Hand-over after the visit to an intralogistics supplier. They sell complete picking lines to machine builders and want to add a small automated guided vehicle with a powered roller top. It carries one tote at a time between fixed conveyors. They expect to take 100 a year.

**Load.** Totes of 300 × 200 mm and cartons up to 330 × 225 mm, at most 30 kg. The vehicle hands over sideways, to the left or the right, at 0.15 m/s or more. Their stations' roller tops can be set between 950 and 1,050 mm above the floor. The load has to stay aboard in an emergency stop.

**Room.** At most 900 mm long, 550 mm wide and 1,200 mm high. It must turn round in an aisle 1 m wide. Empty mass is at most 120 kg, because it rides a small goods lift.

**Driving.** At least 1 m/s laden. People walk in the same aisles, so it must stop within 1 m from full speed when somebody stands ahead. The floor is level concrete with local dips of up to 5 mm. The halls are dry, with cardboard dust and scraps. Code labels for navigation are already on the floor.

**Energy.** 24 V system, and 8 hours of mixed work on one charge. It charges itself at their existing docks, which press two sprung contacts against the vehicle on its centre line, 114 and 172 mm above the floor, at 15 A.

**Use by their customers.** Some machine builders will later fit their own equipment instead of the roller top. The top must therefore come off as a unit and leave a base that still drives.

**Standards.** ISO 3691-4 for driverless trucks and EN 619 for the conveyor part. Their technicians want to reach the battery, fuses and roller drive without taking the vehicle apart.

The designer's answer:

## What the aisle, the floor and the tote ask

I open with a mass estimate of 94 kg. Adding up the detailed pieces gives about 108 kg, still to be weighed, so I calculate with 138 kg laden. A braking ramp of 1.2 m/s² then takes 138 × 1.2 = 166 N, or 83 N at each of two driven wheels. The load can rest on a few rollers, so any one roller must survive the whole 300 N.

## Turning inside one metre

A single steered wheel with a fixed axle 240 mm behind the middle would sweep a circle of about 1.29 m with this body. Two driven wheels at mid-length turn the vehicle about its own centre. The bumper corners then sweep 0.85 m. The wheels are 150 mm in diameter on a track of 380 mm, and four twin-wheel castors on a 480 × 320 mm pattern carry the rest.

## Keeping grip in a dip

With six wheels fixed to one frame, a 5 mm dip under a driven wheel leaves it hanging. Springing the castors instead would let a tall load sway. So each driven wheel sits on its own rocker, with ±10 mm of travel at the wheel.

The pivot is 120 mm ahead of the axle and the spring 90 mm behind it. The spring gives 1.94 N/mm × 78 mm = 151 N, which the lever of 210/120 turns into 265 N. The drive's own weight brings this to about 310 N. About two fifths of the empty weight stays on the castors.

Braking unloads the wheel by 83 × 45/120 = 31 N, which is why the pivot is only 45 mm high. The friction needed is 83/279 = 0.30 on the level and about a third in a 5 mm dip.

The rockers are milled from 25 mm of 6061 aluminium, which gives room for two 12 mm bronze bushes. Polyurethane buffers end the travel both ways.

## Wheel torque

The ramp needs 83 N × 0.075 m = 6.2 N m per wheel. A 200 W servo motor of 0.64 N m gives 0.64 × 20 × 0.9 = 11.5 N m through a 20:1 right-angle reducer, and 3000/20 = 150 rpm makes 1.18 m/s. The motor stands upright, which leaves the middle free for the floor-code camera. The reducer's shaft is rated for 1,500 N at 40 mm from its flange. The wheel sits 39 mm out, and even half the laden weight is only 677 N.

## A fixed height on a removable pedestal

A lift would add mass high up, and the stations can be adjusted. I fix the roller tops at 1,007.5 mm. A one-piece tall body would be simpler, but the customers could not replace its top.

The base therefore ends in a 3 mm steel deck at 455 mm. The pedestal, 400 × 430 × 600 mm, stands on it with four M8 screws on 300 × 360 mm and two dowels. With 68 kg of pedestal and load at 0.25 g, taken 0.55 m up, two screws share about 167 × 0.55/0.30 = 306 N in a hard stop.

## Seven rollers, driven from one end

A belt this short and nearly as wide as it is long is hard to keep tracking. Rollers avoid that. One long chain laid across all of them would engage only a tooth or two on each, so short loops link neighbours and wrap half of each 14-tooth sprocket. The roller pitch is 57.15 mm, exactly six chain pitches, so a 26-link loop closes without a tensioner. Once aboard, a 300 mm tote lies on at least five rollers.

The tubes are stainless, 35 mm across with 1.5 mm walls. The whole load at mid-span of one tube gives 25.7 N m/1,268 mm³ = 20 MPa. The gearmotor gives 3 N m at 100 rpm, which is 171 N of pull at 0.18 m/s; a loaded tote needs a small part of that. Its plate slides 6 mm to tension the motor chain.

## Holding the load

The gearmotor has no brake and can be turned back, so friction alone cannot hold a tote in a curve. A roller brake would still let it slide. Instead, a steel blade rises 50 mm at each mouth, to 30.5 mm above the rollers. At 0.25 g the load pushes with 74 N, up to 149 mm above the bushes, which puts about 32 MPa into the two 12 mm rods.

The blades are 384 mm apart and the guides 270 mm apart. Up or down, a blade fills the nip at the end roller to 3 or 4 mm. A light band across each mouth must be clear before its blade rises.

Two light beams across the bed, 60 mm either side of the middle, tell whether a load is home. They stand 120 mm apart, since at 214 mm they would miss shorter cartons. From a beam to the band is 188 − 60 = 128 mm, and to a raised stop, whose band is muted, 192 − 60 = 132 mm, so no carton longer than that can hide there.

## Stopping for people

A safety scanner looks ahead. From 1.18 m/s, 100 ms of response and 1 m/s², counted in place of the full ramp of 1.2, give 0.12 + 0.69 = 0.81 m. Hollow rubber bumpers with switch strips cover both ends and corners. Backward and docking speed is held to 0.15 m/s, which stops in 16 mm; a bumper gives 21 mm after its signal.

## Energy

I estimate a mean draw of 115 W, or 920 Wh in 8 hours. A 25.6 V, 40 Ah iron-phosphate pack holds 1,024 Wh. It lies 128 mm above the floor, to keep the centre of mass low, and slides out through a rear door. Two copper pads on an insulating block in the nose meet the dock.

## Sheet metal at a hundred a year

Frames, trays and covers are laser-cut, bent or rolled, and welded where needed. This needs no dedicated press tools, and openings can change between batches. Covers are 1.5 or 2 mm DC01, frames 2 to 6 mm S235. Guides are stainless, since totes rub them. The bumpers justify a rubber mould, because their hollow section with beaded lips cannot be cut from sheet. Motors, reducers, castors, chains, bearings, switchgear and sensors are bought.

## Cables across moving and removable joints

Motor leads hang in free loops at the rockers. One loom rises through two grommets to a plug in the pedestal. The shell's buttons and socket unplug at the control tray. The circuit boards in base and pedestal each terminate the data bus, so the base keeps one terminator when the pedestal is removed. The bus needs two, so a 120 ohm plug must then close the loom; it isn't in the model yet.

## Build and service

The welded chassis gets castors, drives and trays first. The shell is lowered over them, then come skirts, bumpers, battery and deck. The pedestal is built separately, lowered on and bolted through its side openings. Those openings also reach the fuses, under a hatch, and the roller motor. The front end panel and front guide come off for the chains.

## Verdicts

- **Load 30 kg, 330 × 225 mm:** met for loads longer than 214 mm; the bed takes 370 × 250 mm. Cartons from 132 mm on darken both light beams too, but those up to 214 mm must stay low, as worked out below, and before release for them a test must show that the shortest one crosses the gap to the station without tipping in. Cartons under 132 mm are missed: they need another beam and, under two roller pitches or 114 mm, closer rollers, which have to be worked out once the buyer names his shortest.
- **Transfer height, speed and sides:** met; 1,007.5 mm, 0.18 m/s, both sides.
- **Load retained:** met by guides and stops for loads up to 1/0.25 = 4 times as tall as wide, which 0.25 g doesn't tip over a guide, though a 300 mm tote can shift up to 84 mm between the stops. Taller loads need higher guides, still to be worked out.
- **Size:** met; 790 × 465 mm, and under 1,060 mm over the top screws.
- **Turning in 1 m:** met; 0.85 m.
- **120 kg empty:** about 108 kg by tally; to be weighed.
- **1 m/s:** met; 1.18 m/s.
- **Stop within 1 m:** 0.81 m calculated; to be tested on the customer's dusty floor.
- **5 mm dips:** met; 10 mm of wheel travel.
- **Dust, scraps and floor codes:** a tray under the rollers shields the electrics, and a camera reads the floor; both to be tested in the halls, on the buyer's labels.
- **8 hours at 24 V:** calculated with a tenth in hand for a new pack; to be tested. Aged to 80%, it lasts 7.1 hours, so it must grow to 920/0.8/25.6 = 45 Ah.
- **Dock contacts:** met in height; pad centres at 114 and 172 mm. They lie 395 − 364 = 31 mm behind the bumper's front, so the buyer must say whether his contacts reach them.
- **Service access:** met; four screws open the battery's door, six a side panel to the roller motor, and four more the hatch over the fuses.
- **Removable top:** it comes off as a unit; driving without it is to be tested, with a setting in the control that then drops the wait for the stops' end signals and the load's.
- **ISO 3691-4:** missed as built; the scanner looks out above the 345 mm shell, so it does not see a person lying on the floor. Before release it must move down into the nose and scan below 200 mm, the diameter of the standard's lying test body; whether one scanner sees past the dock contacts or two are needed has to be worked out.
- **EN 619:** to be tested.

Some weak spots stay open. The flanks have no bumper, so turns on the spot are limited to 20°/s and 6 N m per wheel; a risk assessment must settle before release whether they need a switch strip too. Sideways, a castor can stand only 140 mm from the middle under a centre of mass estimated at 560 mm, so curves must stay well below 0.25 g. The safety controller sees to that by both wheels' speeds, at a limit of 0.1 g. A 30 kg carton 132 mm long and 1 m tall, standing against one stop, moves the centre of mass 30 × 126/138 = 27 mm sideways and at most 30 × 500/138 = 109 mm up. The vehicle then tips at 113/669 = 0.17 g. The carton itself tips sooner, over the last roller, 192 − 171 = 21 mm short of the stop: at (66 − 21)/500 = 0.09 g. Elsewhere on the bed up to a roller pitch of it can hang free. At 0.1 g a load may therefore stand at most ten times as tall as it is longer than two pitches or 114 mm: 1 m at 214 mm, but only 0.18 m at 132 mm. Taller ones, and all loads over 1 m, need a lower limit. Totes of 400 × 300 mm do not fit. The neck shades the radio antenna toward the front, so reception there must be measured. Some board leads share a plug type, so each bears a label with its socket's name. The model still has the scanner above the shell and the 40 Ah pack, and nothing for cartons under 132 mm.

design.py (build123d, millimetres) builds the pieces and their assembly, and ends with product, the parts list, where each made piece names the folder of its shop programs. Its other words: bodies: what moves as one, the first standing still; joins: how the copies of a body hold; joints: a tree, each at 0 in the pose drawn; stops: copies that meet at the end of a range; couples: gears, screws, belts and cables; rolls: how it runs on the floor; springs: their two ends; cables: drawn only; order: each copy with the way it comes from, and how far; show: about six seconds of the product at work; along: threaded on before the wire is fixed; carries: the load of its use; yearly: how many are made in a year; spec: the ratings, loads, sizes and flows of such a product; drives: what moves each axis; tools: tool points with their payload; unit: two parts of one bought reducer or screw; tolerances: datums, sizes and fits that matter, by piece. Part 1 of 4:

FILE: design.py
"""Roller-top AGV: a differential-drive base, a deck, and a bolt-on pedestal with a cross conveyor.

The scanner end (front) points to -x, and the left side to -y. Millimetres and degrees.
"""
from math import asin, atan2, cos, degrees, hypot, pi, radians, sin, sqrt, tan

from build123d import *


# Sheet and holes. A bend on the brake has an inside radius of one thickness.
THIN, SHEET, STOUT, PLATE = 1.5, 2, 3, 5
SEAM_GAP, SEAM_AT = 0.1, -120  # where a rolled ring is welded shut
CLEAR = {3: 3.4, 4: 4.5, 5: 5.5, 6: 6.6, 8: 9}
PITCH = {3: 0.5, 4: 0.7, 5: 0.8, 6: 1, 8: 1.25, 10: 1.5}
CLINCH = {3: (4.2, 6.3, 1.5), 4: (5.4, 7.9, 2), 6: (8.7, 11, 4)}  # self-clinching nuts: hole, body and height
CLINCH_HOLE = {m: sizes[0] for m, sizes in CLINCH.items()}
LEAD_IN = 0.4
EDGE_BREAK, SHORT_EDGE = 0.2, 15  # the large sheets that a hand meets are brushed to this chamfer before welding and coating, but for short edges in notches
BOTH = (-1, 1)

# Skirt, shell and neck
BODY = (358, 226, 65)  # half length, half width, corner radius
BOW_ANGLE, BOW_FLAT = 12, 12  # half the sweep of a bowed end; the flat between bow and corner
CLEARANCE = 25
SKIRT_INSET, SKIRT_GAP = 0.5, 1
SEAM_FRONT_Z, SEAM_REAR_Z, SEAM_X = 219, 103, (-8, 138)
TRIM_H = 28
TRIM_GLUE, TRIM_GAP = 0.1, 1  # the trim's glue line on faces masked from the powder, and the gap between its ends
SHELL_TOP = 345
NECK_L, NECK_W, NECK_R = 410, 420, 14
NECK_SCREW_X, NECK_SCREW_Z = (-180, -55, 55, 180), 417
NECK_PLAY, SHIM_H = 1, 42  # the neck goes over the top rails' bends with this play on each side, and is then shimmed
LIGHT_Z, LIGHT_H, LIGHT_TAIL = 256, 16, 12  # the window of a corner light
WINDOW_SHORT = 0.5  # the window ends on the flat, just short of where the bow is rolled
LENS_T, LENS_LAP, LED_H, LED_T = 3, 5, 12, 5  # the lens laps the window from inside, and the LED strip lies behind it
BOSS_D, BOSS_L, BOSS_THREAD, BOSS_X, BOSS_Y = 6, LENS_T + LED_T, 6, 247, 146  # two weld bosses take a light's carrier
BOSS_FLANGE, CARRIER_H, CARRIER_END, CARRIER_HOLE = (12, 1), 22, 7, 10
BUTTON_X, BUTTON_Z, CUP_D, CUP_DEPTH, CUP_R, BUTTON_HOLE = 222, 206, 60, 23, 3.5, 22.3
NOTCH_W, NOTCH_TOP = 3.2, 24.1 - BUTTON_HOLE / 2  # the key notch of a 22 mm cut-out (IEC 60947-5-1)
SWITCH_Y, SWITCH_Z, SWITCH_DEPTH, ANTENNA_X = 146, 305, 69, 305  # main switch, start button and antenna at the rear
RESCUE_Z = 190  # brake release and charging socket under them
DOOR, DOORWAY, DOOR_Z, DOOR_SCREW = (244, 206, 8), (212, 192, 8), 222, (114, 78)  # the battery slides out at the rear
LINK_X, LINK_Y, LINK_SCREW, LINK_HOLE = 245, 60, 26, 16  # optical data units behind the neck
SCANNER_X, SCANNER_HOLE = -287, (92, 94, 20)
DOCK_SLOT_Z, DOCK_SLOT, DOCK_SCREW_Z, DOCK_SCREW_Y = 293, (30, 10), 260, 10
CONTACT_W, CONTACT_H, CONTACT_T, CONTACT_R, CONTACT_Z, CONTACT_X = 114, 118, 15, 4, 143, -363
PAD_W, PAD_H, PAD_T, PAD_SUNK, PAD_Z, PAD_SCREW_Y, BLOCK_SCREW_Y = 98, 36, 4, 3, 29, 40, 15
BLOCK_THREAD, BLOCK_HOLE, PAD_SCREW_L = 10.5, 12, 25
TAB_X, TAB_Y, TAB_Z, TAB_W, TAB_H, KEY_HOLE = 90, 76, 42, 20, 22, 8
BUMPER, BUMPER_H, BUMPER_WALL, BUMPER_EDGE, BUMPER_END = (395, 232.5, 38), 44, 2.5, 6, 283
BUMPER_TAIL, BUMPER_RIB, RIB_GAP = 6, 4, 0.5  # its solid ends, and the rib that presses the switch strip
LIP_T, BEAD, BEAD_PLAY = 2, 3, 0.5  # each lip of a bumper ends in a bead, which the rail shuts in against the skirt
BUMPER_RAIL_H, BUMPER_RAIL_WEB, BUMPER_RAIL_T = 37, 26, BEAD + THIN
BUMPER_RAIL_END, CORNER_SCREW = 76, 67  # how far round a corner the rail ends, and its last screw sits
STRIP_Z, STRIP_H, STRIP_T, STRIP_END, LEAD_Y = 54, 12, 4, 302, 46  # the switch strip inside a bumper runs round both corners
FLOOR_LIGHT_L, FLOOR_LIGHT_Y = 320, 112  # under the base plate

# Deck
DECK, DECK_TOP, DECK_EDGE = (356, 222, 70), 455, 12
MODULE_X, MODULE_Y = 150, 180  # four M8 on 300 x 360
DECK_SCREW_X, DOWEL_X = 60, 105
LOOM_HOLE, LOOM_X, LOOM_Y = 60, 85, -110  # the module plug, 43 across its corners, passes the grommets' bore of 52
HATCH, HATCH_CORNER, HATCH_LAP = (115, 140), (30, -57), 15  # over fuses, computer and board, inside the pedestal
HATCH_SCREWS = [(x, y * (HATCH[1] + 8)) for x, y in ((-100, -1), (15, -1), (-100, 1), (100, 1))]

# Pedestal
PED_L, PED_W, PED_H, PED_R = 400, 430, 600, 20
TOP = DECK_TOP + PED_H
MOUTH_X, MOUTH_Z = 173, 952  # the opening through which the load passes
LEDGE_X, LEDGE_W = 138, 14  # the ledge along its lower edge
PANEL_W, PANEL_H, PANEL_Z, PANEL_MARGIN, PANEL_GAP = 288, 406, 705, 12, 1
SKIN_SCREW_Y, SKIN_SCREW_Z = (-180, -70, 70, 180), (498, 1018)
END_W, END_Z, END_GAP = 385, 488, 0.5  # the flush panels of the front and rear walls
END_FLANGE, END_FLANGE_Z = 12, (520, 1045)
# The lane takes boxes up to 370 long and 250 wide, such as the 300 x 200 tote of ISO 3394; the 400 x 300 size is too large for this vehicle.
GUIDE_X, GUIDE_H, FLARE, FLARE_Y, TRIM_DROP = 135, 37, 10, 168, 103
GUIDE_SCREW_X, GUIDE_SCREW_Y = 189, (-80, 0, 80)
EYE_Y, EYE_Z, EYE_WINDOW = 60, 1039, (36, 12)  # a carton from 132 long can't hide between a beam and a mouth's band or raised stop
EYE_SCREW_Z = EYE_Z - 6
BAND_Y, BAND_W, BAND_SLIT, BAND_SCREW_Y = 198, 20, (22, 5), 176  # a band of light crosses each mouth, over the whole width of the stop's lip
GUARD_X, GUARD_W, GUARD_HEAD, GUARD_DROP, GUARD_GAP = 142, 416, 396, 32, 2  # the chain guard stands behind the guide's flares
DRIP_X, DRIP_Y, DRIP_RIM, DRIP_SCREW_X, DRIP_SCREW_Y = (1 - GUARD_X, 170), 160, 12, (-100, 120), 149  # the tray under the rollers

# Rollers and chains (ISO 606 06B-1)
CHAIN_P, CHAIN_ROLLER, CHAIN_H, CHAIN_W, TEETH, TOOTH_W = 9.525, 6.35, 8.2, 8.5, 14, 5.3
CHAIN_PIN = (3.28, 13.5)
ROLLERS, ROLLER_PITCH, ROLLER_D, ROLLER_WALL, ROLLER_Z = 7, 6 * CHAIN_P, 35, 1.5, 990
ROLLER_Y = [(k - (ROLLERS - 1) / 2) * ROLLER_PITCH for k in range(ROLLERS)]
PITCH_R, TIP_R, SEAT_R, SEAT_ANGLE, SHROUD_D = CHAIN_P / 2 / sin(pi / TEETH), 23.25, 3.25, 62, 32
ROWS = (5.5, 22)  # the two rows of teeth, from the roller's front end
BEARING_BORE, BEARING_D, BEARING_W = 12, 28, 8  # 6001
SPROCKET_L, COLLAR, CUP_COLLAR, SPIGOT_L, SPIGOT_D, PRESS = 32.5, 3, 9, 12, 32.5, 0.06
AXLE_D, SPACER, END_PLAY, END_FLOAT = 14, 3, 0.2, 0.7
ROLLER_PLAY = 0.5  # of a roller between its two spacers
STANDOFF = 20  # from a roller rail to the end panel
RAIL_X = PED_L / 2 - THIN - STANDOFF
ROLLER_END = RAIL_X - SPACER
TUBE_L = 2 * ROLLER_END - SPROCKET_L - CUP_COLLAR - ROLLER_PLAY
DRIVE_LINKS, DRIVE_ANGLE = 20, 3 * 360 / TEETH  # centre distance in pitches, and slope, of the motor's chain
GEARMOTOR_Y = ROLLER_Y[-1] - DRIVE_LINKS * CHAIN_P * cos(radians(DRIVE_ANGLE))
GEARMOTOR_Z = ROLLER_Z - DRIVE_LINKS * CHAIN_P * sin(radians(DRIVE_ANGLE))
GEARMOTOR_L, GEARMOTOR_PILOT, GEARMOTOR_SHAFT, PINION_HUB_D, PINION_L = 118, 24, 12, 28, 19

# Frame of the pedestal
FRAME_Y = PED_W / 2 - THIN
FRAME_FOOT, FRAME_RETURN, FRAME_WINDOW = 50, 38, (240, 530, 868)
SILL_L, SILL_H, SILL_FOOT, MODULE_HOLE = 384, 58, 64, 10
RAIL_HALF, RAIL_BOTTOM, RAIL_ARCH, RAIL_FLANGE = 198, 895, (165, 962), 18
RAIL_SCREW_Y, RAIL_SCREW_Z, EYE_SCREW = 186, (910, 935), 12
LINK_WINDOW, LINK_WINDOW_Y = (30, 14, 3), [y + 2 * CHAIN_P for y in ROLLER_Y[1::2]]  # behind the upper runs of the outer row of chains, clear of the standoffs
BEAM_X, BEAM_Z, BEAM_WINDOW = -132, (735, 882), (64, 68, 5)
MOTOR_PLATE, TENSION_SCREW, TENSION_TRAVEL = (64, 114, 5), (20, 44), 6
GEARMOTOR_X = BEAM_X + STOUT
NODE_Y, NODE_Z, ROLLER_DRIVER_Y, ROLLER_DRIVER_Z, PLUG_Y = -45, 815, 50, 815, -130
CLIP_X, CLIP_Z = -152, (545, 665)

# Load stops
STOP_Y, STOP_LIP_Y, STOP_L, STOP_TOP, STOP_T = 192, 208, 272, 988, 2.5  # 3 from the end roller when up, 4 when down (EN 619: 5 at most)
STOP_FOOT_Y, STOP_FOOT_Z, STOP_STROKE = 168, 905, 50
STOP_ROD_X, STOP_ROD_Y, STOP_ROD_D, STOP_ROD_L = 85, 183, 12, 120
SHELF_Z, SHELF_W, STOP_BUSH_D, STOP_BUSH_L = 878, 52, 22, 44
STOP_FLANGE_D, STOP_FLANGE_T, STOP_BUSH_SCREW = 42, 6, 11.5
ACTUATOR, ACTUATOR_SCREW = (42, 28, 120), 15

# Chassis
FLOOR = CLEARANCE + PLATE
POST, POST_WALL, CROSS_TOP = 25, 2, 350
RIB_W, RIB_H = BODY[1] - SKIRT_INSET - THIN - 0.5 - MODULE_Y - POST / 2, 205
RAIL_TOP = DECK_TOP - STOUT
TOP_RAIL, TOP_RAIL_Y = (380, 50, 45), NECK_W / 2 - THIN - NECK_PLAY  # length, width, depth; its outer face
WELD_NUT_HOLE = 10.5  # centres the collar of a DIN 929 M8
CASTER_X, CASTER_Y, CASTER_D, CASTER_H, CASTER_TRAIL, CASTER_HOLES, CASTER_ROOM = 240, 160, 75, 100, 20, 30, 64
BRIDGE_T, BRIDGE_W, BRIDGE_TAP_X, BRIDGE_TAP_Y = 6, 80, 12, 135
BRIDGE_TOP, BRIDGE_WINDOW, BRIDGE_WINDOW_Z = CASTER_H + BRIDGE_T, (48, 34, 8), 59
WELL_L, WELL_Y, CAMERA_HOLE = 144, 130, 76

# Drive modules
WHEEL_D, WHEEL_W, TRACK, RIM_D, DISH_D, HUB_D = 150, 40, 380, 135, 120, 32
AXLE_Z = WHEEL_D / 2
FLANGE, PILOT, BOLT_CIRCLE, SHAFT_D, SHAFT_L, KEY = 60, 50, 70, 14, 35, 5  # the 60 mm servo flange, on motor and reducer
FLANGE_BOLT = BOLT_CIRCLE / 2 / sqrt(2)
OUTPUT_D, SHOULDER_D = 16, 20  # the reducer's shaft, which carries the wheel
FLANGE_Y, SHOULDER, MOTOR_OFFSET, MOTOR_FACE = 151, 5, 68, 60
STATOR_L, BRAKE_L, ENCODER_L, RATIO = 85, 35, 28, 20
ROCKER_Y, ROCKER_T, ROCKER_H, ARM_H, TAIL_H = 138, 25, 84, 26, 16
ROCKER_MID = ROCKER_Y + ROCKER_T / 2
PIVOT_X, PIVOT_Z = -120, 45  # low, so that driving and braking change the wheel's load little
PIVOT_D, BUSH_D, BUSH_L, BUSH_FLANGE = 12, 16, 12, 2
CLEVIS, CLEVIS_NOSE, CLEVIS_SLOT, CLEVIS_ROOF = (55, 60, 54), 15, ROCKER_T + 2 * BUSH_FLANGE + 0.4, 10
CLEVIS_FOOT, CLEVIS_SCREW, CLEVIS_DOWEL, DOWEL_D = 22.5, 17, 33, 6  # each foot has a screw and a dowel behind the pivot
WHEEL_TRAVEL = 10
ROCKER_SWING = round(degrees(asin(WHEEL_TRAVEL / -PIVOT_X)), 1)
# 1.94 N/mm: each wheel presses with 310 N, with 280 in a dip of 5 and 250 at full droop; two fifths of the empty weight stay on the casters
SPRING_X, SPRING_D, SPRING_WIRE, SPRING_COILS, SPRING_FREE, SPRING_FITTED = 90, 25, 2.5, 18, 158, 80
SPRING_Z = AXLE_Z + TAIL_H / 2
BUFFER_D, BUFFER_L, CAP_L, SPRING_ROD_L = 16, 12, 50, 200  # the rod is long enough to start its nut with the rocker hanging and the cap pressed down by hand

# Battery, trays and brackets
BATTERY, BATTERY_X = (250, 165, 170), 185
BATTERY_Z, BATTERY_REAR = DOOR_Z - DOORWAY[1] / 2 + SHEET, BATTERY_X + BATTERY[0] / 2  # it slides out just over the door's sill
TRAY_W, TRAY_H, TRAY_END_H = BATTERY[1] + 9, 20, 30
PIN_D, PIN_L, PIN_Y, PIN_Z = 8, 12, 40, 146  # two pins hold the battery's far end down
STAND_X, STAND_W, STAND_BAR = (80, BATTERY_REAR), 214, 20
EAR_Y, EAR_Z, HANDLE, HANDLE_Z = 97, 143, (38, 130, 10), 205
BATTERY_PLUG, BATTERY_SOCKET, BATTERY_PLUG_Y, BATTERY_PLUG_Z = (48, 36, 28), (36, 22, 16), -40, 262
POWER_X, POWER_Y, POWER_WALL = (-290, -58), 150, 190
POWER_TOP = BRIDGE_TOP + SHEET
DRIVER, DRIVER_Y, DRIVER_Z, DRIVER_SCREW, DRIVER_PLUG = (90, 150, 33), 55, 215, (30, 69), 48
CONTROL_L, CONTROL_W, CONTROL_SCREW_Y = 325, 300, 125
CONTROL_Z = CROSS_TOP + PLATE
CONTROL_TOP = CONTROL_Z + SHEET
POWER_RAIL_AT, POWER_RAIL_L, FUSE_RAIL_AT, FUSE_RAIL_L, RAIL_END = (-190, 0, POWER_TOP), 230, (90, -17, CONTROL_TOP), 116, 7
COMPUTER, COMPUTER_AT, COMPUTER_SCREW = (100, 120, 48), (-65, 75), (40, 55)
RADIO, RADIO_AT, IMU, IMU_AT, BUZZER_AT = (60, 90, 26), (75, 88), (30, 48, 18), (20, 0), (-270, 50, POWER_TOP)
SHELL_PLUG, SHELL_PLUG_AT = (34, 76, 30), (138, 74)
BOARD_T, BOARD_R, BOARD_LIFT, BOARD_MARGIN = 1.6, 3, 10, 5
CONTROL_BOARD, CONTROL_BOARD_AT, CONVEYOR_BOARD = (120, 100), (-50, -82), (110, 90)
CAMERA_Z, CAMERA_WEB_X, CAMERA_FOOT_X, CAMERA_SCREW = 160, -45, -70, 14
SCANNER_Z, SCANNER_SCREW, SCANNER_CHANNEL = CROSS_TOP - POST, 22, (80, 20)
CONTACT_FOOT_X, BRACKET_SCREW = -322, 18


# ---------------------------------------------------------------- shared outlines and features

LOW = (Align.CENTER, Align.CENTER, Align.MIN)
HIGH = (Align.CENTER, Align.CENTER, Align.MAX)
OVER = Rot(180, 0, 0)


def bow_radius(size):
    half_l, half_w, corner = size
    a = radians(BOW_ANGLE)
    return (half_w - BOW_FLAT * cos(a) - corner * (1 - sin(a))) / sin(a)


def corner_centre(size):
    half_l, half_w, corner = size
    a, bow = radians(BOW_ANGLE), bow_radius(size)
    return half_l - bow * (1 - cos(a)) - BOW_FLAT * sin(a) - corner * cos(a), half_w - corner


def plan(size, inset=0):
    """A plan with straight sides, round corners and bowed ends."""
    (half_l, half_w, corner), r = size, bow_radius(size)
    with BuildSketch() as outline:
        with BuildLine():
            bow = ThreePointArc(*[(half_l - r + (r - inset) * cos(a), (r - inset) * sin(a)) for a in (-radians(BOW_ANGLE), 0, radians(BOW_ANGLE))])
            turn = CenterArc(corner_centre(size), corner - inset, BOW_ANGLE, 90 - BOW_ANGLE)
            flat = Line(bow @ 1, turn @ 0)
            mirror([turn, flat], Plane.XZ)
            mirror(about=Plane.YZ)
            for side in BOTH:
                Line((-corner_centre(size)[0], side * (half_w - inset)), (corner_centre(size)[0], side * (half_w - inset)))
        make_face()
    return outline.sketch


def band(size, inset, t, gap=SEAM_GAP):
    """The section of a ring that is rolled to that plan; its seam lies on the right side."""
    with BuildSketch() as ring:
        add(plan(size, inset))
        add(plan(size, inset + t), mode=Mode.SUBTRACT)
        with Locations((SEAM_AT, size[1])):
            Rectangle(gap, 20, mode=Mode.SUBTRACT)
    return ring.sketch


def box_band(length, width, r, t):
    """The section of a ring with four rolled corners; its seam lies in the middle of the rear."""
    with BuildSketch() as ring:
        RectangleRounded(length, width, r)
        RectangleRounded(length - 2 * t, width - 2 * t, r - t, mode=Mode.SUBTRACT)
        with Locations((length / 2, 0)):
            Rectangle(4 * t, SEAM_GAP, mode=Mode.SUBTRACT)
    return ring.sketch


def beyond_seam(shift, way):
    """All that lies above (way 1) or below (way -1) the stepped seam of skirt and shell, seen from the side."""
    far = 2 * BODY[0]
    with BuildSketch(Plane.XZ) as side:
        with BuildLine():
            Polyline((-far, SEAM_FRONT_Z + shift), (SEAM_X[0], SEAM_FRONT_Z + shift), (SEAM_X[1], SEAM_REAR_Z + shift),
                     (far, SEAM_REAR_Z + shift), (far, way * far), (-far, way * far), close=True)
        make_face()
    return side.sketch


def on_bow(end, y, z, inset=0):
    """A place on the front (end -1) or rear bow of the body, its z axis pointing outward and its y axis up."""
    r = bow_radius(BODY)
    a = asin(y / r)
    return Location(Plane((end * (BODY[0] - r + (r - inset) * cos(a)), (r - inset) * sin(a), z), x_dir=(-sin(a), end * cos(a), 0), z_dir=(end * cos(a), sin(a), 0)))


def on_corner(side, angle, z, inset=0):
    """A place on the rear left (side -1) or right corner of the body, its z axis pointing outward and its y axis up."""
    (x, y), out = corner_centre(BODY), Vector(1, 0).rotate(Axis.Z, side * angle)
    return Location(Plane(Vector(x, side * y, z) + out * (BODY[2] - inset), x_dir=(-out.Y, out.X, 0), z_dir=out))


def on_side(side, x, z, y):
    """A place on a left (side -1) or right wall, its z axis pointing outward and its y axis up."""
    return Location(Plane((x, side * y, z), x_dir=(-side, 0, 0), z_dir=(0, side, 0)))


def on_end(end, y, z, x):
    """A place on a front (end -1) or rear wall, its z axis pointing outward and its y axis up."""
    return Location(Plane((end * x, y, z), x_dir=(0, end, 0), z_dir=(end, 0, 0)))


def tab_places(inset):
    """Where the skirt is screwed to the chassis: four on the sides, then four on the bows."""
    return [on_side(s, e * TAB_X, TAB_Z, BODY[1] - inset) for s in BOTH for e in BOTH] + [on_bow(e, s * TAB_Y, TAB_Z, inset) for e in BOTH for s in BOTH]


def rail_places(inset, z=TAB_Z):
    """The screws of the rear bumper's rail: two on the bow, into the chassis, then one near each end, into the skirt."""
    return [on_bow(1, s * TAB_Y, z, inset) for s in BOTH] + [on_corner(s, CORNER_SCREW, z, inset) for s in BOTH]


def corner_places(side, inset):
    """Where the ends of both rails are screwed to the left (side -1) or right skirt."""
    return [Rot(0, 0, 180) * on_corner(-side, CORNER_SCREW, TAB_Z, inset), on_corner(side, CORNER_SCREW, TAB_Z, inset)]


def door_places(inset):
    return [on_bow(1, s * DOOR_SCREW[0], DOOR_Z + j * DOOR_SCREW[1], inset) for s in BOTH for j in BOTH]


def grid(x, y, z=0):
    return [(i * x, j * y, z) for i in BOTH for j in BOTH]


def drill(places, d, depth=12):
    """Holes through the wall at each place."""
    with Locations(*places):
        Cylinder(d / 2, depth, mode=Mode.SUBTRACT)


def keyed_hole(places):
    """The cut-outs for 22 mm panel units, with the notch on top."""
    drill(places, BUTTON_HOLE)
    with Locations(*places):
        Box(NOTCH_W, NOTCH_TOP, 12, align=(Align.CENTER, Align.MIN, Align.CENTER), mode=Mode.SUBTRACT)


def countersink(places, m, depth=12):
    """Holes for ISO 10642 screws, down from each place."""
    with Locations(*places):
        CounterSinkHole(CLEAR[m] / 2, 1.12 * m, depth, 90)


def lead_in(places, d):
    """Chamfers the mouths of bores that go down from each place."""
    with Locations(*places):
        Cone(d / 2, d / 2 + LEAD_IN, LEAD_IN, align=HIGH, mode=Mode.SUBTRACT)


def break_edges(sheet, t, size, seam=None):
    """Breaks the cut edges on both skins of a sheet piece. A butt weld in the plane seam stays square, and so do the holes that follow."""
    if size:
        skins = [face for face in sheet.faces() if 2 * face.area / sum(edge.length for edge in face.edges()) > 1.2 * t]
        edges = [edge for face in skins for edge in face.edges() if not seam or abs(seam.to_local_coords(edge.center()).Z) > SEAM_GAP]
        chamfer([edge for edge in edges if edges.count(edge) == 1 and edge.length > SHORT_EDGE], size)


def flange(a, b, height, t, z=0, way=1):
    """Bends a flange up (way 1) or down from the edge a-b of a flat at z to z + t, which lies to the left of that edge. Height is measured outside."""
    a, b = Vector(*a), Vector(*b)
    along = (b - a).normalized()
    with BuildSketch(Plane(a + Vector(0, 0, z + t / 2), x_dir=along.cross(Vector(0, 0, 1)), z_dir=-along)) as section:
        with BuildLine():
            inner = JernArc((0, way * t / 2), (1, 0), t, way * 90)
            outer = JernArc((0, -way * t / 2), (1, 0), 2 * t, way * 90)
            Line(inner @ 0, outer @ 0)
            Polyline(inner @ 1, (t, way * (height - t / 2)), (2 * t, way * (height - t / 2)), outer @ 1)
        make_face()
    extrude(section.sketch, (b - a).length, dir=along)


def folded(path, t, width, plane=Plane.XZ):
    """Folds a strip of that width along a path through the middle of its thickness."""
    path = [Vector(*p) for p in path]
    with BuildSketch(plane) as section:
        with BuildLine():
            ends = []
            for side in BOTH:
                ways = [(b - a).normalized() for a, b in zip(path, path[1:])]
                normals = [Vector(-w.Y, w.X) * (side * t / 2) for w in ways]
                start = path[0] + normals[0]
                for k, corner in enumerate(path[1:-1]):
                    enter = corner - ways[k] * 1.5 * t + normals[k]
                    Line(start, enter)
                    start = corner + ways[k + 1] * 1.5 * t + normals[k + 1]
                    TangentArc(enter, start, tangent=ways[k])
                Line(start, path[-1] + normals[-1])
                ends.append((path[0] + normals[0], path[-1] + normals[-1]))
            for a, b in zip(*ends):
                Line(a, b)
        make_face()
    extrude(section.sketch, width / 2, both=True)


def block(at, size, align=LOW, mode=Mode.ADD):
    with Locations(at):
        Box(*size, align=align, mode=mode)


def barrel(at, d, length, align=LOW, mode=Mode.ADD):
    with Locations(at):
        Cylinder(d / 2, length, align=align, mode=mode)


def prism(length, width, r, z0, z1, mode=Mode.ADD):
    with BuildSketch(Plane.XY.offset(z0)) as section:
        RectangleRounded(length, width, r)
    extrude(section.sketch, z1 - z0, mode=mode)


def blind(places, m, thread, hole):
    """Blind tapped holes, down from each place: the thread, then the rest of the drilled core."""
    core = m - PITCH[m] if m != 8 else 6.8
    with Locations(*places):
        Cylinder(m / 2, thread, align=HIGH, mode=Mode.SUBTRACT)
        Cylinder(core / 2, hole, align=HIGH, mode=Mode.SUBTRACT)


def hexagon(flats, z0, z1, mode=Mode.ADD):
    with BuildSketch(Plane.XY.offset(z0)) as section:
        RegularPolygon(flats / 2, 6, major_radius=False)
    extrude(section.sketch, z1 - z0, mode=mode)


def turned(profile):
    """Revolves a half section of (radius, z) corners about z."""
    with BuildSketch(Plane.XZ) as section:
        with BuildLine():
            Polyline(*profile, close=True)
        make_face()
    revolve(section.sketch, Axis.Z)


def light_sector(inset, t, more=0):
    """The plan of a strip that wraps the rear right corner, about that corner's centre."""
    r, tail = BODY[2] - inset, LIGHT_TAIL + more
    with BuildSketch() as strip:
        with BuildLine():
            ends = []
            for radius in (r, r - t):
                arc = CenterArc((0, 0), radius, BOW_ANGLE, 90 - BOW_ANGLE)
                ends.append((PolarLine(arc @ 0, tail, BOW_ANGLE - 90) @ 1, PolarLine(arc @ 1, tail, 180) @ 1))
            for outer, inner in zip(*ends):
                Line(outer, inner)
        make_face()
    return strip.sketch


CORNER_X, CORNER_Y = corner_centre(BODY)
CORNERS = [Rot(0, 0, turn) * Pos(0, 0, LIGHT_Z) * Rot(flip, 0, 0) for turn in (0, 180) for flip in (0, 180)]
LIGHTS = [p * Pos(CORNER_X, CORNER_Y) for p in CORNERS]
LIGHT_LEAD_X = CORNER_X - LIGHT_TAIL / 2


def boss_places(inset):
    """The two bosses of the rear right light, their z axes pointing inward."""
    return [on_side(1, BOSS_X, 0, BODY[1] - inset) * OVER, on_bow(1, BOSS_Y, 0, inset) * OVER]


# ---------------------------------------------------------------- covers of the base

def make_left_skirt(edge_break=EDGE_BREAK):
    """Unscrewed, it drops out from behind the seam trim and comes off sideways."""
    with BuildPart() as skirt:
        extrude(Pos(0, 0, CLEARANCE) * band(BODY, SKIRT_INSET, THIN), SEAM_FRONT_Z, dir=(0, 0, 1))
        extrude(beyond_seam(-0.5, 1), 2 * BODY[1], both=True, mode=Mode.SUBTRACT)
        split(bisect_by=Plane.XZ.offset(SKIRT_GAP / 2))
        with BuildSketch(Plane.YZ.offset(-BODY[0])):
            with Locations((0, CONTACT_Z + CONTACT_H / 2)):
                RectangleRounded(CONTACT_W + 2, 2 * CONTACT_H + 2, CONTACT_R + 1)
        extrude(amount=10, both=True, mode=Mode.SUBTRACT)
        break_edges(skirt, THIN, edge_break)
        drill(tab_places(SKIRT_INSET), CLEAR[4])
        drill(corner_places(-1, SKIRT_INSET), CLINCH_HOLE[4])  # behind the bumpers
        drill([on_bow(e, -LEAD_Y, STRIP_Z) for e in BOTH], 12)  # passes the plug of a switch strip
    return skirt.part


def make_right_skirt(edge_break=EDGE_BREAK):
    with BuildPart() as skirt:
        add(mirror(make_left_skirt(edge_break), Plane.XZ, mode=Mode.PRIVATE))
    return skirt.part


def make_shell_wall(edge_break=EDGE_BREAK):
    with BuildPart() as wall:
        extrude(band(BODY, 0, THIN), SHELL_TOP, dir=(0, 0, 1))
        extrude(beyond_seam(0.5, -1), 2 * BODY[1], both=True, mode=Mode.SUBTRACT)
        for place in LIGHTS:
            extrude(place * light_sector(-3, 8, -WINDOW_SHORT), LIGHT_H / 2, both=True, mode=Mode.SUBTRACT)
        with BuildSketch(Plane.YZ.offset(-BODY[0])):
            with Locations((0, DOCK_SLOT_Z)):
                RectangleRounded(*DOCK_SLOT, 2)
        extrude(amount=10, both=True, mode=Mode.SUBTRACT)
        with BuildSketch(Plane.YZ.offset(BODY[0])):
            with Locations((0, DOOR_Z)):
                RectangleRounded(*DOORWAY)
        extrude(amount=20, both=True, mode=Mode.SUBTRACT)
        drill([on_side(s, BUTTON_X, BUTTON_Z, BODY[1]) for s in BOTH], CUP_D - 2 * THIN)
        break_edges(wall, THIN, edge_break, Plane.YZ.offset(SEAM_AT))
        drill([on_end(-1, s * DOCK_SCREW_Y, DOCK_SCREW_Z, BODY[0]) for s in BOTH], CLEAR[3])
        keyed_hole([on_bow(1, s * SWITCH_Y, z) for s in BOTH for z in (SWITCH_Z, RESCUE_Z)])
        drill(door_places(0), CLINCH_HOLE[4])
    return wall.part


def make_battery_door():
    with BuildPart() as door:
        extrude(band(BODY, -THIN, THIN), SHELL_TOP, dir=(0, 0, 1))
        with BuildSketch(Plane.YZ.offset(BODY[0])):
            with Locations((0, DOOR_Z)):
                RectangleRounded(*DOOR)
        extrude(amount=20, both=True, mode=Mode.INTERSECT)
        break_edges(door, THIN, EDGE_BREAK)
        drill(door_places(0), CLEAR[4])
    return door.part


def make_shell_top():
    with BuildPart() as top:
        with BuildSketch():
            add(plan(BODY, THIN))
            RectangleRounded(NECK_L - 2 * THIN, NECK_W - 2 * THIN, NECK_R - THIN, mode=Mode.SUBTRACT)
            with Locations((SCANNER_X, 0)):
                RectangleRounded(*SCANNER_HOLE, mode=Mode.SUBTRACT)
        extrude(amount=SHEET)
        drill([(ANTENNA_X, 0)], BUTTON_HOLE)
        drill([(LINK_X + x, y) for x, y, _ in grid(LINK_SCREW, LINK_Y)], CLINCH_HOLE[3])
        drill([(LINK_X, 0)], LINK_HOLE)
    return top.part


def make_neck():
    with BuildPart() as neck:
        extrude(box_band(NECK_L, NECK_W, NECK_R, THIN), DECK_TOP - STOUT - 1 - SHELL_TOP)
        drill([on_side(s, x, NECK_SCREW_Z - SHELL_TOP, NECK_W / 2) for s in BOTH for x in NECK_SCREW_X], CLEAR[4])
    return neck.part


def make_neck_shim():
    """Dropped in between neck and top rail once the shell is on: 0.8, 1 or 1.2 thick, to suit the weldment. The screws lie at y = 0"""
    drop = NECK_SCREW_Z - (RAIL_TOP - 1 - SHIM_H)
    with BuildPart() as shim:
        with BuildSketch():
            with Locations((0, -drop)):
                RectangleRounded(TOP_RAIL[0], SHIM_H, 3, align=(Align.CENTER, Align.MIN))
            with Locations(*[(x, -drop) for x in NECK_SCREW_X]):
                SlotCenterToCenter(2 * drop, CLEAR[5], rotation=90, mode=Mode.SUBTRACT)
        extrude(amount=NECK_PLAY)
    return shim.part


def make_seam_trim(edge_break=EDGE_BREAK):
    """An open lap strip: sprung round the shell and bonded, it reaches down over the skirt's halves and holds their upper edge in."""
    with BuildPart() as trim:
        extrude(band(BODY, -THIN - TRIM_GLUE, THIN, TRIM_GAP), SHELL_TOP, dir=(0, 0, 1))
        for way in BOTH:
            extrude(beyond_seam(way * TRIM_H / 2, way), 2 * BODY[1], both=True, mode=Mode.SUBTRACT)
        break_edges(trim, THIN, edge_break)
    return trim.part


def make_lens():
    """Lies against the inside of the shell, larger than its window all round."""
    with BuildPart() as lens:
        extrude(light_sector(THIN, LENS_T, LENS_LAP), LIGHT_H / 2 + LENS_LAP, both=True)
    return lens.part


def make_light_carrier():
    """Takes the LED strip's tape, and backs strip and lens against a push from outside. Drawn about the middle of the vehicle"""
    x, end = BOSS_X - CARRIER_END, [on_bow(1, BOSS_Y - CARRIER_END, 0, inset).position for inset in (20, 0)]
    with BuildPart() as carrier:
        with BuildSketch():
            add(band(BODY, THIN + BOSS_L, SHEET))
            Polygon((x, BODY[1]), (x, CORNER_Y), *end, BODY[:2], align=None, mode=Mode.INTERSECT)
        extrude(amount=CARRIER_H / 2, both=True)
        drill(boss_places(THIN + BOSS_L), CLEAR[4])
        drill([on_side(1, LIGHT_LEAD_X, 0, BODY[1] - THIN - BOSS_L)], CARRIER_HOLE)
    return carrier.part


def make_button_cup():
    """Its rim is z = 0, and its notch points to +x."""
    with BuildPart() as cup:
        barrel((0, 0), CUP_D, CUP_DEPTH + THIN, HIGH)
        fillet(cup.edges().sort_by(Axis.Z)[0], CUP_R + THIN)
        offset(amount=-THIN, openings=cup.faces().sort_by(Axis.Z)[-1])
        keyed_hole([Pos(0, 0, -CUP_DEPTH) * Rot(0, 0, -90)])
    return cup.part


def bumper_reach(start=BUMPER_END):
    """The part of the plan that a bumper covers, or its switch strip."""
    with BuildSketch() as reach:
        with Locations((start, 0)):
            Rectangle(BUMPER[0], 4 * BUMPER[1], align=(Align.MIN, Align.CENTER))
    return reach.sketch


def on_skirt(depth, thickness, z, height, mode=Mode.ADD):
    """A band that follows the skirt, so far outside it, about the height z."""
    extrude(Pos(0, 0, z) * band(BODY, SKIRT_INSET - depth - thickness, thickness), height / 2, both=True, mode=mode)


BEAD_GROOVE = (BUMPER_RAIL_H - BUMPER_RAIL_WEB) / 2 - THIN
STRIP_DEPTH = BUMPER_RAIL_T + STRIP_T


def make_bumper_rail():
    """An extruded section whose web bears on the skirt. Its hooked edges reach over the bumper's beads"""
    middle, end = BUMPER_H / 2, Vector(2 * BODY[2], 0).rotate(Axis.Z, BUMPER_RAIL_END)
    half = [(CORNER_X, CORNER_Y), (CORNER_X + end.X, CORNER_Y + end.Y), (BUMPER[0], CORNER_Y + end.Y)]
    with BuildPart() as rail:
        on_skirt(LIP_T, BUMPER_RAIL_T - LIP_T, middle, BUMPER_RAIL_H)
        on_skirt(0, BEAD, middle, BUMPER_RAIL_WEB + 2 * BEAD_GROOVE, Mode.SUBTRACT)
        on_skirt(0, BEAD, middle, BUMPER_RAIL_WEB)
        with BuildSketch():
            Polygon(*[(x, -y) for x, y in half], *half[::-1], align=None)
        extrude(amount=BUMPER_H, mode=Mode.INTERSECT)
        drill(rail_places(SKIRT_INSET, TAB_Z - CLEARANCE), CLEAR[4])
        drill([on_bow(1, LEAD_Y, STRIP_Z - CLEARANCE)], 8)
    return rail.part


def bumper_outside():
    with BuildPart() as solid:
        extrude(plan(BUMPER), BUMPER_H, dir=(0, 0, 1))
        fillet(solid.edges().filter_by(Plane.XY), BUMPER_EDGE)
        extrude(bumper_reach(), BUMPER_H, mode=Mode.INTERSECT)
    return solid.part


def bumper_room():
    """The hollow of a bumper, round its two lips with their beads and the rib that presses the switch strip"""
    lip = (BUMPER_H - BUMPER_RAIL_WEB) / 2 - BEAD_PLAY
    with BuildPart() as room:
        extrude(Pos(0, 0, BUMPER_WALL) * plan(BUMPER, BUMPER_WALL), BUMPER_H - 2 * BUMPER_WALL, dir=(0, 0, 1))
        fillet(room.edges().filter_by(Plane.XY), BUMPER_EDGE - BUMPER_WALL)
        extrude(bumper_reach(BUMPER_END + BUMPER_TAIL), BUMPER_H, mode=Mode.INTERSECT)
        with BuildSketch(Plane.XY.offset(STRIP_Z - CLEARANCE)):
            add(bumper_reach(STRIP_END))
            add(plan(BODY, SKIRT_INSET - STRIP_DEPTH - RIB_GAP), mode=Mode.SUBTRACT)
        extrude(amount=BUMPER_RIB / 2, both=True, mode=Mode.SUBTRACT)
        for z, way in ((0, 1), (BUMPER_H, -1)):
            on_skirt(0, LIP_T, z + way * lip / 2, lip, Mode.SUBTRACT)
            on_skirt(0, BEAD, z + way * (lip - BEAD / 2), BEAD, Mode.SUBTRACT)
    return room.part


def key_holes(corners):
    """Through which the rail's four screws are reached"""
    y = TAB_Y * (1 + (BUMPER[0] - BODY[0]) / bow_radius(BODY))
    with BuildPart() as holes:
        for s in BOTH:
            barrel(on_end(1, s * y, TAB_Z - CLEARANCE, BUMPER[0]), KEY_HOLE, 4 * BUMPER_WALL, HIGH)
        for s in corners:
            barrel(on_corner(s, CORNER_SCREW, TAB_Z - CLEARANCE, SKIRT_INSET - BUMPER_RAIL_T), KEY_HOLE, 5 * BUMPER_WALL)
    return holes.part


def make_bumper(corners=BOTH):
    """Buttoned over its rail like a tyre; once the rail is screwed on, the beads can't come out."""
    with BuildPart() as bumper:
        add(bumper_outside())
        extrude(plan(BODY, SKIRT_INSET), BUMPER_H, dir=(0, 0, 1), mode=Mode.SUBTRACT)
        add(bumper_room(), mode=Mode.SUBTRACT)
        add(key_holes(corners), mode=Mode.SUBTRACT)
    return bumper.part


def make_contact_block():
    with BuildPart() as plate:
        with BuildSketch():
            RectangleRounded(CONTACT_W, CONTACT_H, CONTACT_R)
        extrude(amount=-CONTACT_T)
        with BuildSketch():
            with Locations(*[(0, s * PAD_Z) for s in BOTH]):
                RectangleRounded(PAD_W + 1, PAD_H + 1, CONTACT_R + 0.5)
        extrude(amount=-PAD_SUNK, mode=Mode.SUBTRACT)
        drill(grid(PAD_SCREW_Y, PAD_Z), CLEAR[4], 2 * CONTACT_T)
        blind([Pos(s * BLOCK_SCREW_Y, 0, -CONTACT_T) * OVER for s in BOTH], 4, BLOCK_THREAD, BLOCK_HOLE)
    return plate.part


def make_contact_pad():
    with BuildPart() as pad:
        with BuildSketch():
            RectangleRounded(PAD_W, PAD_H, CONTACT_R)
        extrude(amount=PAD_T)
        countersink([(s * PAD_SCREW_Y, 0, PAD_T) for s in BOTH], 4)
    return pad.part


def hatch_outline(lap):
    """It leaves out the corner where the loom comes up."""
    with BuildSketch() as outline:
        Rectangle(2 * (HATCH[0] + lap), 2 * (HATCH[1] + lap))
        with Locations((HATCH_CORNER[0] + lap, HATCH_CORNER[1] - lap)):
            Rectangle(2 * HATCH[0], 2 * HATCH[1], align=(Align.MIN, Align.MAX), mode=Mode.SUBTRACT)
        fillet(outline.vertices(), 8)
    return outline.sketch


def make_hatch_cover():
    with BuildPart() as cover:
        extrude(hatch_outline(HATCH_LAP), THIN)
        drill(HATCH_SCREWS, CLEAR[4])
    return cover.part


def make_deck_plate():
    with BuildPart() as deck:
        extrude(plan(DECK, SHEET), STOUT, dir=(0, 0, 1))
        extrude(hatch_outline(0), STOUT, mode=Mode.SUBTRACT)
        drill(HATCH_SCREWS, CLINCH_HOLE[4])
        drill(grid(MODULE_X, MODULE_Y) + grid(DECK_SCREW_X, MODULE_Y), CLEAR[8])
        drill([(s * DOWEL_X, s * MODULE_Y) for s in BOTH], DOWEL_D)
        drill([(LOOM_X, LOOM_Y)], LOOM_HOLE)
    return deck.part


def make_deck_edge(edge_break=EDGE_BREAK):
    with BuildPart() as edge:
        extrude(band(DECK, 0, SHEET), DECK_EDGE, dir=(0, 0, 1))
        break_edges(edge, SHEET, edge_break)
    return edge.part


# ---------------------------------------------------------------- covers of the pedestal

PANEL_SCREWS = [(i * (PANEL_W / 2 - PANEL_MARGIN), j * (PANEL_H / 2 - PANEL_MARGIN)) for i in (-1, 0, 1) for j in BOTH]


def make_pedestal_skin(edge_break=EDGE_BREAK):
    """One of two like halves: a side wall with its corners, and the bands that meet under the end panels."""
    with BuildPart() as skin:
        extrude(box_band(PED_L, PED_W, PED_R, THIN), PED_H)
        split(bisect_by=Plane.XZ.offset(SEAM_GAP / 2))
        with BuildSketch(Plane.XZ):
            with Locations((0, PANEL_Z - DECK_TOP)):
                RectangleRounded(PANEL_W + 2 * PANEL_GAP, PANEL_H + 2 * PANEL_GAP, 3 + PANEL_GAP)
            with Locations((0, PED_H)):
                RectangleRounded(2 * MOUTH_X + 1, 2 * (TOP - MOUTH_Z), 2)
        extrude(amount=PED_W, mode=Mode.SUBTRACT)
        with BuildSketch(Plane.YZ):
            with Locations((0, PED_H)):
                RectangleRounded(END_W + 2 * END_GAP, 2 * (TOP - END_Z + END_GAP), 3 + END_GAP)
        extrude(amount=PED_L, both=True, mode=Mode.SUBTRACT)
        break_edges(skin, THIN, edge_break, Plane.XZ)
    return skin.part


def make_end_panel(edge_break=EDGE_BREAK):
    """Comes off for the chains and the axle screws. Its outer face is z = 0, and its lower edge y = 0."""
    x, (low, high) = END_W / 2 - 2 * THIN, (z - END_Z for z in END_FLANGE_Z)
    with BuildPart() as panel:
        with BuildSketch() as outline:
            Rectangle(END_W, TOP - END_Z, align=(Align.CENTER, Align.MIN))
            fillet(outline.vertices().group_by(Axis.Y)[0], 3)
            with Locations(*[(s * END_W / 2, (low + high) / 2) for s in BOTH]):
                Rectangle(4 * THIN, high - low, mode=Mode.SUBTRACT)
            with Locations(*[(s * END_W / 2, y) for s in BOTH for y in (low - THIN / 2, high + THIN / 2)]):
                SlotOverall(6 * THIN, THIN, mode=Mode.SUBTRACT)  # bend reliefs
        extrude(amount=-THIN)
        flange((x, low), (x, high), END_FLANGE, THIN, -THIN, -1)
        flange((-x, high), (-x, low), END_FLANGE, THIN, -THIN, -1)
        break_edges(panel, THIN, edge_break)
        drill([(y, z - END_Z) for y in SKIN_SCREW_Y for z in SKIN_SCREW_Z], CLEAR[4])
    return panel.part


def make_access_panel(edge_break=EDGE_BREAK):
    with BuildPart() as panel:
        with BuildSketch():
            RectangleRounded(PANEL_W, PANEL_H, 3)
        extrude(amount=-THIN)
        break_edges(panel, THIN, edge_break)
        drill(PANEL_SCREWS, CLEAR[4])
    return panel.part


def make_guide(edge_break=EDGE_BREAK):
    """Guides the load, and covers chains and sensors. Its top face lies at z = 0."""
    x0, x1, y1 = GUIDE_X + 2 * THIN, PED_L / 2 - THIN - 0.5, PED_W / 2 - THIN
    tip = x0 + (y1 - FLARE_Y) * tan(radians(FLARE))
    with BuildPart() as guide:
        with BuildSketch():
            RectangleRounded(2 * x1, 2 * y1 - 0.6, PED_R - THIN)
            Rectangle(2 * MOUTH_X, 2 * y1)
            Polygon((x0, -FLARE_Y), (tip, -y1), (x1, -y1), (x1, y1), (tip, y1), (x0, FLARE_Y), align=None, mode=Mode.INTERSECT)
        extrude(amount=-THIN)
        flange((x0, FLARE_Y - 1), (x0, 1 - FLARE_Y), GUIDE_H, THIN, -THIN, -1)
        for s in BOTH:
            root, end = Vector(x0, s * FLARE_Y), Vector(tip, s * y1)
            step = (end - root).normalized()
            flange(*(end - step, root + step)[::s], GUIDE_H, THIN, -THIN, -1)
            flange(*((MOUTH_X, s * y1), (tip + 1, s * y1))[::s], TRIM_DROP, THIN, -THIN, -1)
            with BuildSketch(Plane((GUIDE_X + (BAND_Y - FLARE_Y) * tan(radians(FLARE)), s * BAND_Y, EYE_SCREW_Z - TOP), x_dir=step, z_dir=(step.Y, -step.X, 0))):
                RectangleRounded(*BAND_SLIT, 1)
            extrude(amount=2 * THIN, both=True, mode=Mode.SUBTRACT)
        with BuildSketch(Plane.YZ.offset(GUIDE_X)):
            with Locations(*[(s * EYE_Y, EYE_Z - TOP) for s in BOTH]):
                RectangleRounded(*EYE_WINDOW, 3)
        extrude(amount=THIN, mode=Mode.SUBTRACT)
        break_edges(guide, THIN, edge_break)
        drill([(GUIDE_SCREW_X, y) for y in GUIDE_SCREW_Y], CLEAR[4])
    return guide.part


def make_chain_guard(edge_break=EDGE_BREAK):
    """A comb that hangs from the front guide's top, down between the rollers. Their axes lie at y = 0."""
    under_flare = TOP - GUIDE_H - 1 - ROLLER_Z
    with BuildPart() as guard:
        with BuildSketch():
            with Locations((0, -GUARD_DROP)):
                Rectangle(GUARD_W, GUARD_DROP + under_flare, align=(Align.CENTER, Align.MIN))
            with Locations((0, under_flare)):
                Trapezoid(GUARD_HEAD, TOP - THIN - ROLLER_Z - under_flare, 75, align=(Align.CENTER, Align.MIN))
            with Locations(*[(y, -GUARD_DROP) for y in ROLLER_Y]):
                SlotCenterToCenter(2 * GUARD_DROP, ROLLER_D + 2 * GUARD_GAP, rotation=90, mode=Mode.SUBTRACT)
            with Locations(*[(s * EYE_Y, EYE_Z - ROLLER_Z) for s in BOTH]):
                RectangleRounded(*EYE_WINDOW, 3, mode=Mode.SUBTRACT)
            with Locations(*[(s * BAND_Y, EYE_SCREW_Z - ROLLER_Z) for s in BOTH]):
                RectangleRounded(*BAND_SLIT, 1, mode=Mode.SUBTRACT)
        extrude(amount=THIN)
        fillet(guard.edges().filter_by(Axis.Z).group_by(Axis.Y)[0], 4)
        break_edges(guard, THIN, edge_break)
    return guard.part


DRIP_Z = SHELF_Z + PLATE
DRIP_SCREWS = [(x, s * DRIP_SCREW_Y) for x in DRIP_SCREW_X for s in BOTH]

def make_drip_tray():
    """Keeps what falls between the rollers off the electrics. Its front wall rises round them, and shuts the chain guard's slots from below."""
    x0, x1, y = DRIP_X[0] + 2 * THIN, DRIP_X[1] - 2 * THIN, DRIP_Y - 2 * THIN
    wall = ROLLER_Z - GUARD_GAP - DRIP_Z
    with BuildPart() as tray:
        block(((x0 + x1) / 2, 0), (x1 - x0, 2 * y, THIN))
        flange((x0, y - THIN), (x0, THIN - y), wall, THIN)
        flange((x1, THIN - y), (x1, y - THIN), DRIP_RIM, THIN)
        flange((x1 - THIN, y), (x0 + THIN, y), DRIP_RIM, THIN)
        flange((x0 + THIN, -y), (x1 - THIN, -y), DRIP_RIM, THIN)
        with BuildSketch(Plane.YZ.offset(DRIP_X[0])):
            with Locations((0, wall)):
                RectangleRounded(GUARD_W, wall - DRIP_RIM, 4, align=(Align.CENTER, Align.MAX))
        extrude(amount=THIN)
        drill([on_end(1, y, ROLLER_Z - DRIP_Z, DRIP_X[0]) for y in ROLLER_Y], ROLLER_D + 2 * GUARD_GAP)
        drill(DRIP_SCREWS, CLEAR[4])
    return tray.part


# ---------------------------------------------------------------- chassis

def under_clevises(x):
    """Where the four feet stand, so far behind the pivots."""
    return [(PIVOT_X + x, s * ROCKER_MID + j * CLEVIS_FOOT) for s in BOTH for j in BOTH]


def make_base_plate(edge_break=EDGE_BREAK):
    with BuildPart() as plate:
        with BuildSketch():
            add(plan(BODY, SKIRT_INSET + THIN + 0.5))
            with Locations(*grid(CASTER_X, CASTER_Y + CASTER_ROOM)):
                SlotCenterToCenter(2 * CASTER_ROOM, 2 * CASTER_ROOM, rotation=90, mode=Mode.SUBTRACT)
            with Locations(*[(0, s * BODY[1]) for s in BOTH]):
                RectangleRounded(WELL_L, 2 * (BODY[1] - WELL_Y), 6, mode=Mode.SUBTRACT)
            Circle(CAMERA_HOLE / 2, mode=Mode.SUBTRACT)
            with Locations((-190, 0)):
                RectangleRounded(190, 120, 20, mode=Mode.SUBTRACT)
            with Locations((sum(STAND_X) / 2 - PLATE / 2, 0)):
                RectangleRounded(200, 120, 20, mode=Mode.SUBTRACT)
        extrude(amount=PLATE)
        break_edges(plate, PLATE, edge_break)
        drill(under_clevises(CLEVIS_SCREW), CLEAR[8])
        drill(under_clevises(CLEVIS_DOWEL), DOWEL_D)
        drill([(SPRING_X, s * ROCKER_MID) for s in BOTH], CLEAR[8])
        drill([(x, s * BRACKET_SCREW) for x in (CAMERA_FOOT_X, CONTACT_FOOT_X) for s in BOTH], 5)
    return plate.part


def make_caster_bridge():
    """Its top face lies at z = 0, and one leg lies against a post. The two M5 holes are on the inboard side."""
    x, drop = CASTER_X - MODULE_X - POST / 2 - BRIDGE_T / 2, BRIDGE_TOP - FLOOR
    with BuildPart() as bridge:
        folded([(-x, -drop), (-x, -BRIDGE_T / 2), (x, -BRIDGE_T / 2), (x, -drop)], BRIDGE_T, BRIDGE_W)
        with BuildSketch(Plane.YZ):
            with Locations((0, BRIDGE_WINDOW_Z - BRIDGE_TOP)):
                RectangleRounded(*BRIDGE_WINDOW)
        extrude(amount=x + BRIDGE_T, both=True, mode=Mode.SUBTRACT)
        drill(grid(CASTER_HOLES, CASTER_HOLES), 6, 3 * BRIDGE_T)
        drill([(s * BRIDGE_TAP_X, BRIDGE_TAP_Y - CASTER_Y) for s in BOTH], 5, 3 * BRIDGE_T)
    return bridge.part


POST_L, CROSS_L = RAIL_TOP - STOUT - FLOOR, 2 * MODULE_Y - POST


def square_tube(length):
    prism(POST, POST, 2 * POST_WALL, 0, length)
    prism(POST - 2 * POST_WALL, POST - 2 * POST_WALL, POST_WALL, 0, length, Mode.SUBTRACT)


def make_post():
    with BuildPart() as post:
        square_tube(POST_L)
    return post.part


def make_cross_tube():
    with BuildPart() as tube:
        square_tube(CROSS_L)
    return tube.part


def make_rib():
    """Braces a post's foot, and backs skirt and shell at their seam."""
    with BuildPart() as rib:
        Box(RIB_W, RIB_H, STOUT, align=(Align.MIN, Align.MIN, Align.CENTER))
        chamfer(rib.edges().filter_by(Axis.Z).group_by(Axis.Y)[-1].sort_by(Axis.X)[-1], 8)
    return rib.part


def make_top_rail():
    """Its top face lies at z = 0, and the face that carries the neck at y = 0."""
    length, width, depth = TOP_RAIL
    with BuildPart() as rail:
        folded([(-width, -STOUT / 2), (-STOUT / 2, -STOUT / 2), (-STOUT / 2, -depth)], STOUT, length, Plane.YZ)
        drill([(s * x, MODULE_Y - TOP_RAIL_Y) for s in BOTH for x in (DECK_SCREW_X, MODULE_X)], WELD_NUT_HOLE)
        drill([on_side(1, x, NECK_SCREW_Z - RAIL_TOP, 0) for x in NECK_SCREW_X], CLINCH_HOLE[4])
    return rail.part


def make_screw_tab():
    """Carries a thread for the skirt or the control tray."""
    with BuildPart() as tab:
        with BuildSketch() as outline:
            with Locations((0, FLOOR - TAB_Z)):
                Rectangle(TAB_W, TAB_H, align=(Align.CENTER, Align.MIN))
            fillet(outline.vertices().group_by(Axis.Y)[-1], 4)
        extrude(amount=-PLATE)
        drill([(0, 0)], 4)
    return tab.part


# ---------------------------------------------------------------- drive modules

POCKET, POCKET_W, POCKET_R, TAIL_L, ROD_SLOT = FLANGE_Y - ROCKER_Y, FLANGE + 1, 7, SPRING_X + 16, (19, 11)
PIVOT_DROP = AXLE_Z - PIVOT_Z
CLEVIS_THREAD, CLEVIS_HOLE, DOWEL_SEAT, DOWEL_HOLE = 17, 19.5, 7, 9
DOWEL_SLOT = (DOWEL_D + 1.5, DOWEL_D + 0.04)  # long toward the other dowel, to take up the scatter of their distance


def rocker_outline():
    half = ROCKER_H / 2
    with BuildSketch() as outline:
        RectangleRounded(ROCKER_H, ROCKER_H, 6)
        SlotCenterPoint((PIVOT_X / 2, -PIVOT_DROP / 2), (0, 0), ARM_H)
        with Locations((TAIL_L / 2, 0)):
            RectangleRounded(TAIL_L, TAIL_H, 3)
        fillet([v for v in outline.vertices() if abs(abs(v.X) - half) < 0.01 and abs(v.Y) < ARM_H], 9)
    return outline.sketch


def make_left_rocker():
    """The axle is z, y is up, and the inboard face lies at z = 0."""
    pivot = Pos(PIVOT_X, -PIVOT_DROP)
    with BuildPart() as rocker:
        extrude(rocker_outline(), ROCKER_T, dir=(0, 0, 1))
        prism(POCKET_W, POCKET_W, POCKET_R, 0, POCKET, Mode.SUBTRACT)
        barrel((0, 0), PILOT, ROCKER_T, mode=Mode.SUBTRACT)
        barrel(pivot, BUSH_D, ROCKER_T, mode=Mode.SUBTRACT)
        lead_in([Pos(0, 0, POCKET) * OVER], PILOT)
        lead_in([pivot * OVER, pivot * Pos(0, 0, ROCKER_T)], BUSH_D)
        drill(grid(FLANGE_BOLT, FLANGE_BOLT), CLEAR[5], 2 * ROCKER_T)
        with BuildSketch(Plane.XZ):
            with Locations((SPRING_X, ROCKER_T / 2)):
                SlotOverall(*ROD_SLOT)
        extrude(amount=TAIL_H, both=True, mode=Mode.SUBTRACT)
    return rocker.part


def make_right_rocker():
    with BuildPart() as rocker:
        add(mirror(make_left_rocker(), Plane.XZ, mode=Mode.PRIVATE))
    return rocker.part


def make_clevis():
    """A bridge over the rocker's end; the pivot lies over its origin. One dowel places it in a reamed hole, and the other, in a slot, sets the wheel's direction."""
    from_nose = (Align.MIN, Align.CENTER, Align.MIN)
    dowels = [Pos(CLEVIS_DOWEL, s * CLEVIS_FOOT) * OVER for s in BOTH]
    with BuildPart() as clevis:
        block((-CLEVIS_NOSE, 0), CLEVIS, from_nose)
        block((-CLEVIS_NOSE, 0), (CLEVIS[0], CLEVIS_SLOT, CLEVIS[2] - CLEVIS_ROOF), from_nose, Mode.SUBTRACT)
        drill([on_side(1, 0, PIVOT_Z - FLOOR, 0)], PIVOT_D, CLEVIS[1])
        lead_in([on_side(1, 0, PIVOT_Z - FLOOR, CLEVIS[1] / 2)], PIVOT_D)
        blind([Pos(CLEVIS_SCREW, s * CLEVIS_FOOT) * OVER for s in BOTH], 8, CLEVIS_THREAD, CLEVIS_HOLE)
        for place in dowels:
            barrel(place, DOWEL_D - 0.2, DOWEL_HOLE, HIGH, Mode.SUBTRACT)
        barrel(dowels[0], DOWEL_D, DOWEL_SEAT, HIGH, Mode.SUBTRACT)
        lead_in(dowels[:1], DOWEL_D)
        with BuildSketch():
            with Locations((CLEVIS_DOWEL, CLEVIS_FOOT)):
                SlotOverall(*DOWEL_SLOT, rotation=90)
        extrude(amount=DOWEL_SEAT, mode=Mode.SUBTRACT)
        chamfer(clevis.edges(Select.LAST).group_by(Axis.Z)[0], LEAD_IN)
    return clevis.part


BUSH_OUTSIDE = [(12, BUSH_FLANGE), (12, 0), ((BUSH_D + PRESS) / 2, 0), ((BUSH_D + PRESS) / 2, 0.5 - BUSH_L), (BUSH_D / 2 - 0.5, -BUSH_L)]
BUSH_BORE = PIVOT_D + 0.03  # the press fit closes it by that much


def make_pivot_bush():
    with BuildPart() as bush:
        turned([(BUSH_BORE / 2, BUSH_FLANGE), *BUSH_OUTSIDE, (BUSH_BORE / 2, -BUSH_L)])
    return bush.part


# The wheel's middle plane is z = 0, and +z is outboard.
HUB_BACK = FLANGE_Y + SHOULDER - TRACK / 2
HUB_FRONT = FLANGE_Y + SHAFT_L + 1 - TRACK / 2
KEYWAY = 2.3  # DIN 6885
KEY_TOP = OUTPUT_D / 2 + KEYWAY


def make_wheel_hub():
    half = WHEEL_W / 2
    with BuildPart() as hub:
        turned([(OUTPUT_D / 2 + 0.5, HUB_BACK), (HUB_D / 2 - 1, HUB_BACK), (HUB_D / 2, HUB_BACK + 1), (HUB_D / 2, -half), (RIM_D / 2, -half), (RIM_D / 2, half),
                (DISH_D / 2 + 1, half), (DISH_D / 2, half - 1), (DISH_D / 2, HUB_FRONT), (OUTPUT_D / 2, HUB_FRONT), (OUTPUT_D / 2, HUB_BACK + 0.5)])
        block((KEY_TOP / 2, 0, HUB_BACK), (KEY_TOP, KEY, WHEEL_W), mode=Mode.SUBTRACT)
    return hub.part


def make_tyre():
    with BuildPart() as tyre:
        Cylinder(WHEEL_D / 2, WHEEL_W)
        fillet(tyre.edges().filter_by(GeomType.CIRCLE), 4)
        Cylinder(RIM_D / 2, WHEEL_W, mode=Mode.SUBTRACT)
    return tyre.part


END_WASHER = (25, 3)


def make_end_washer():
    with BuildPart() as washer:
        barrel((0, 0), *END_WASHER)
        drill([(0, 0)], CLEAR[5])
    return washer.part


def make_spring():
    with BuildPart() as spring:
        barrel((0, 0), SPRING_D, SPRING_FITTED)
        barrel((0, 0), SPRING_D - 2 * SPRING_WIRE, SPRING_FITTED, mode=Mode.SUBTRACT)
    return spring.part
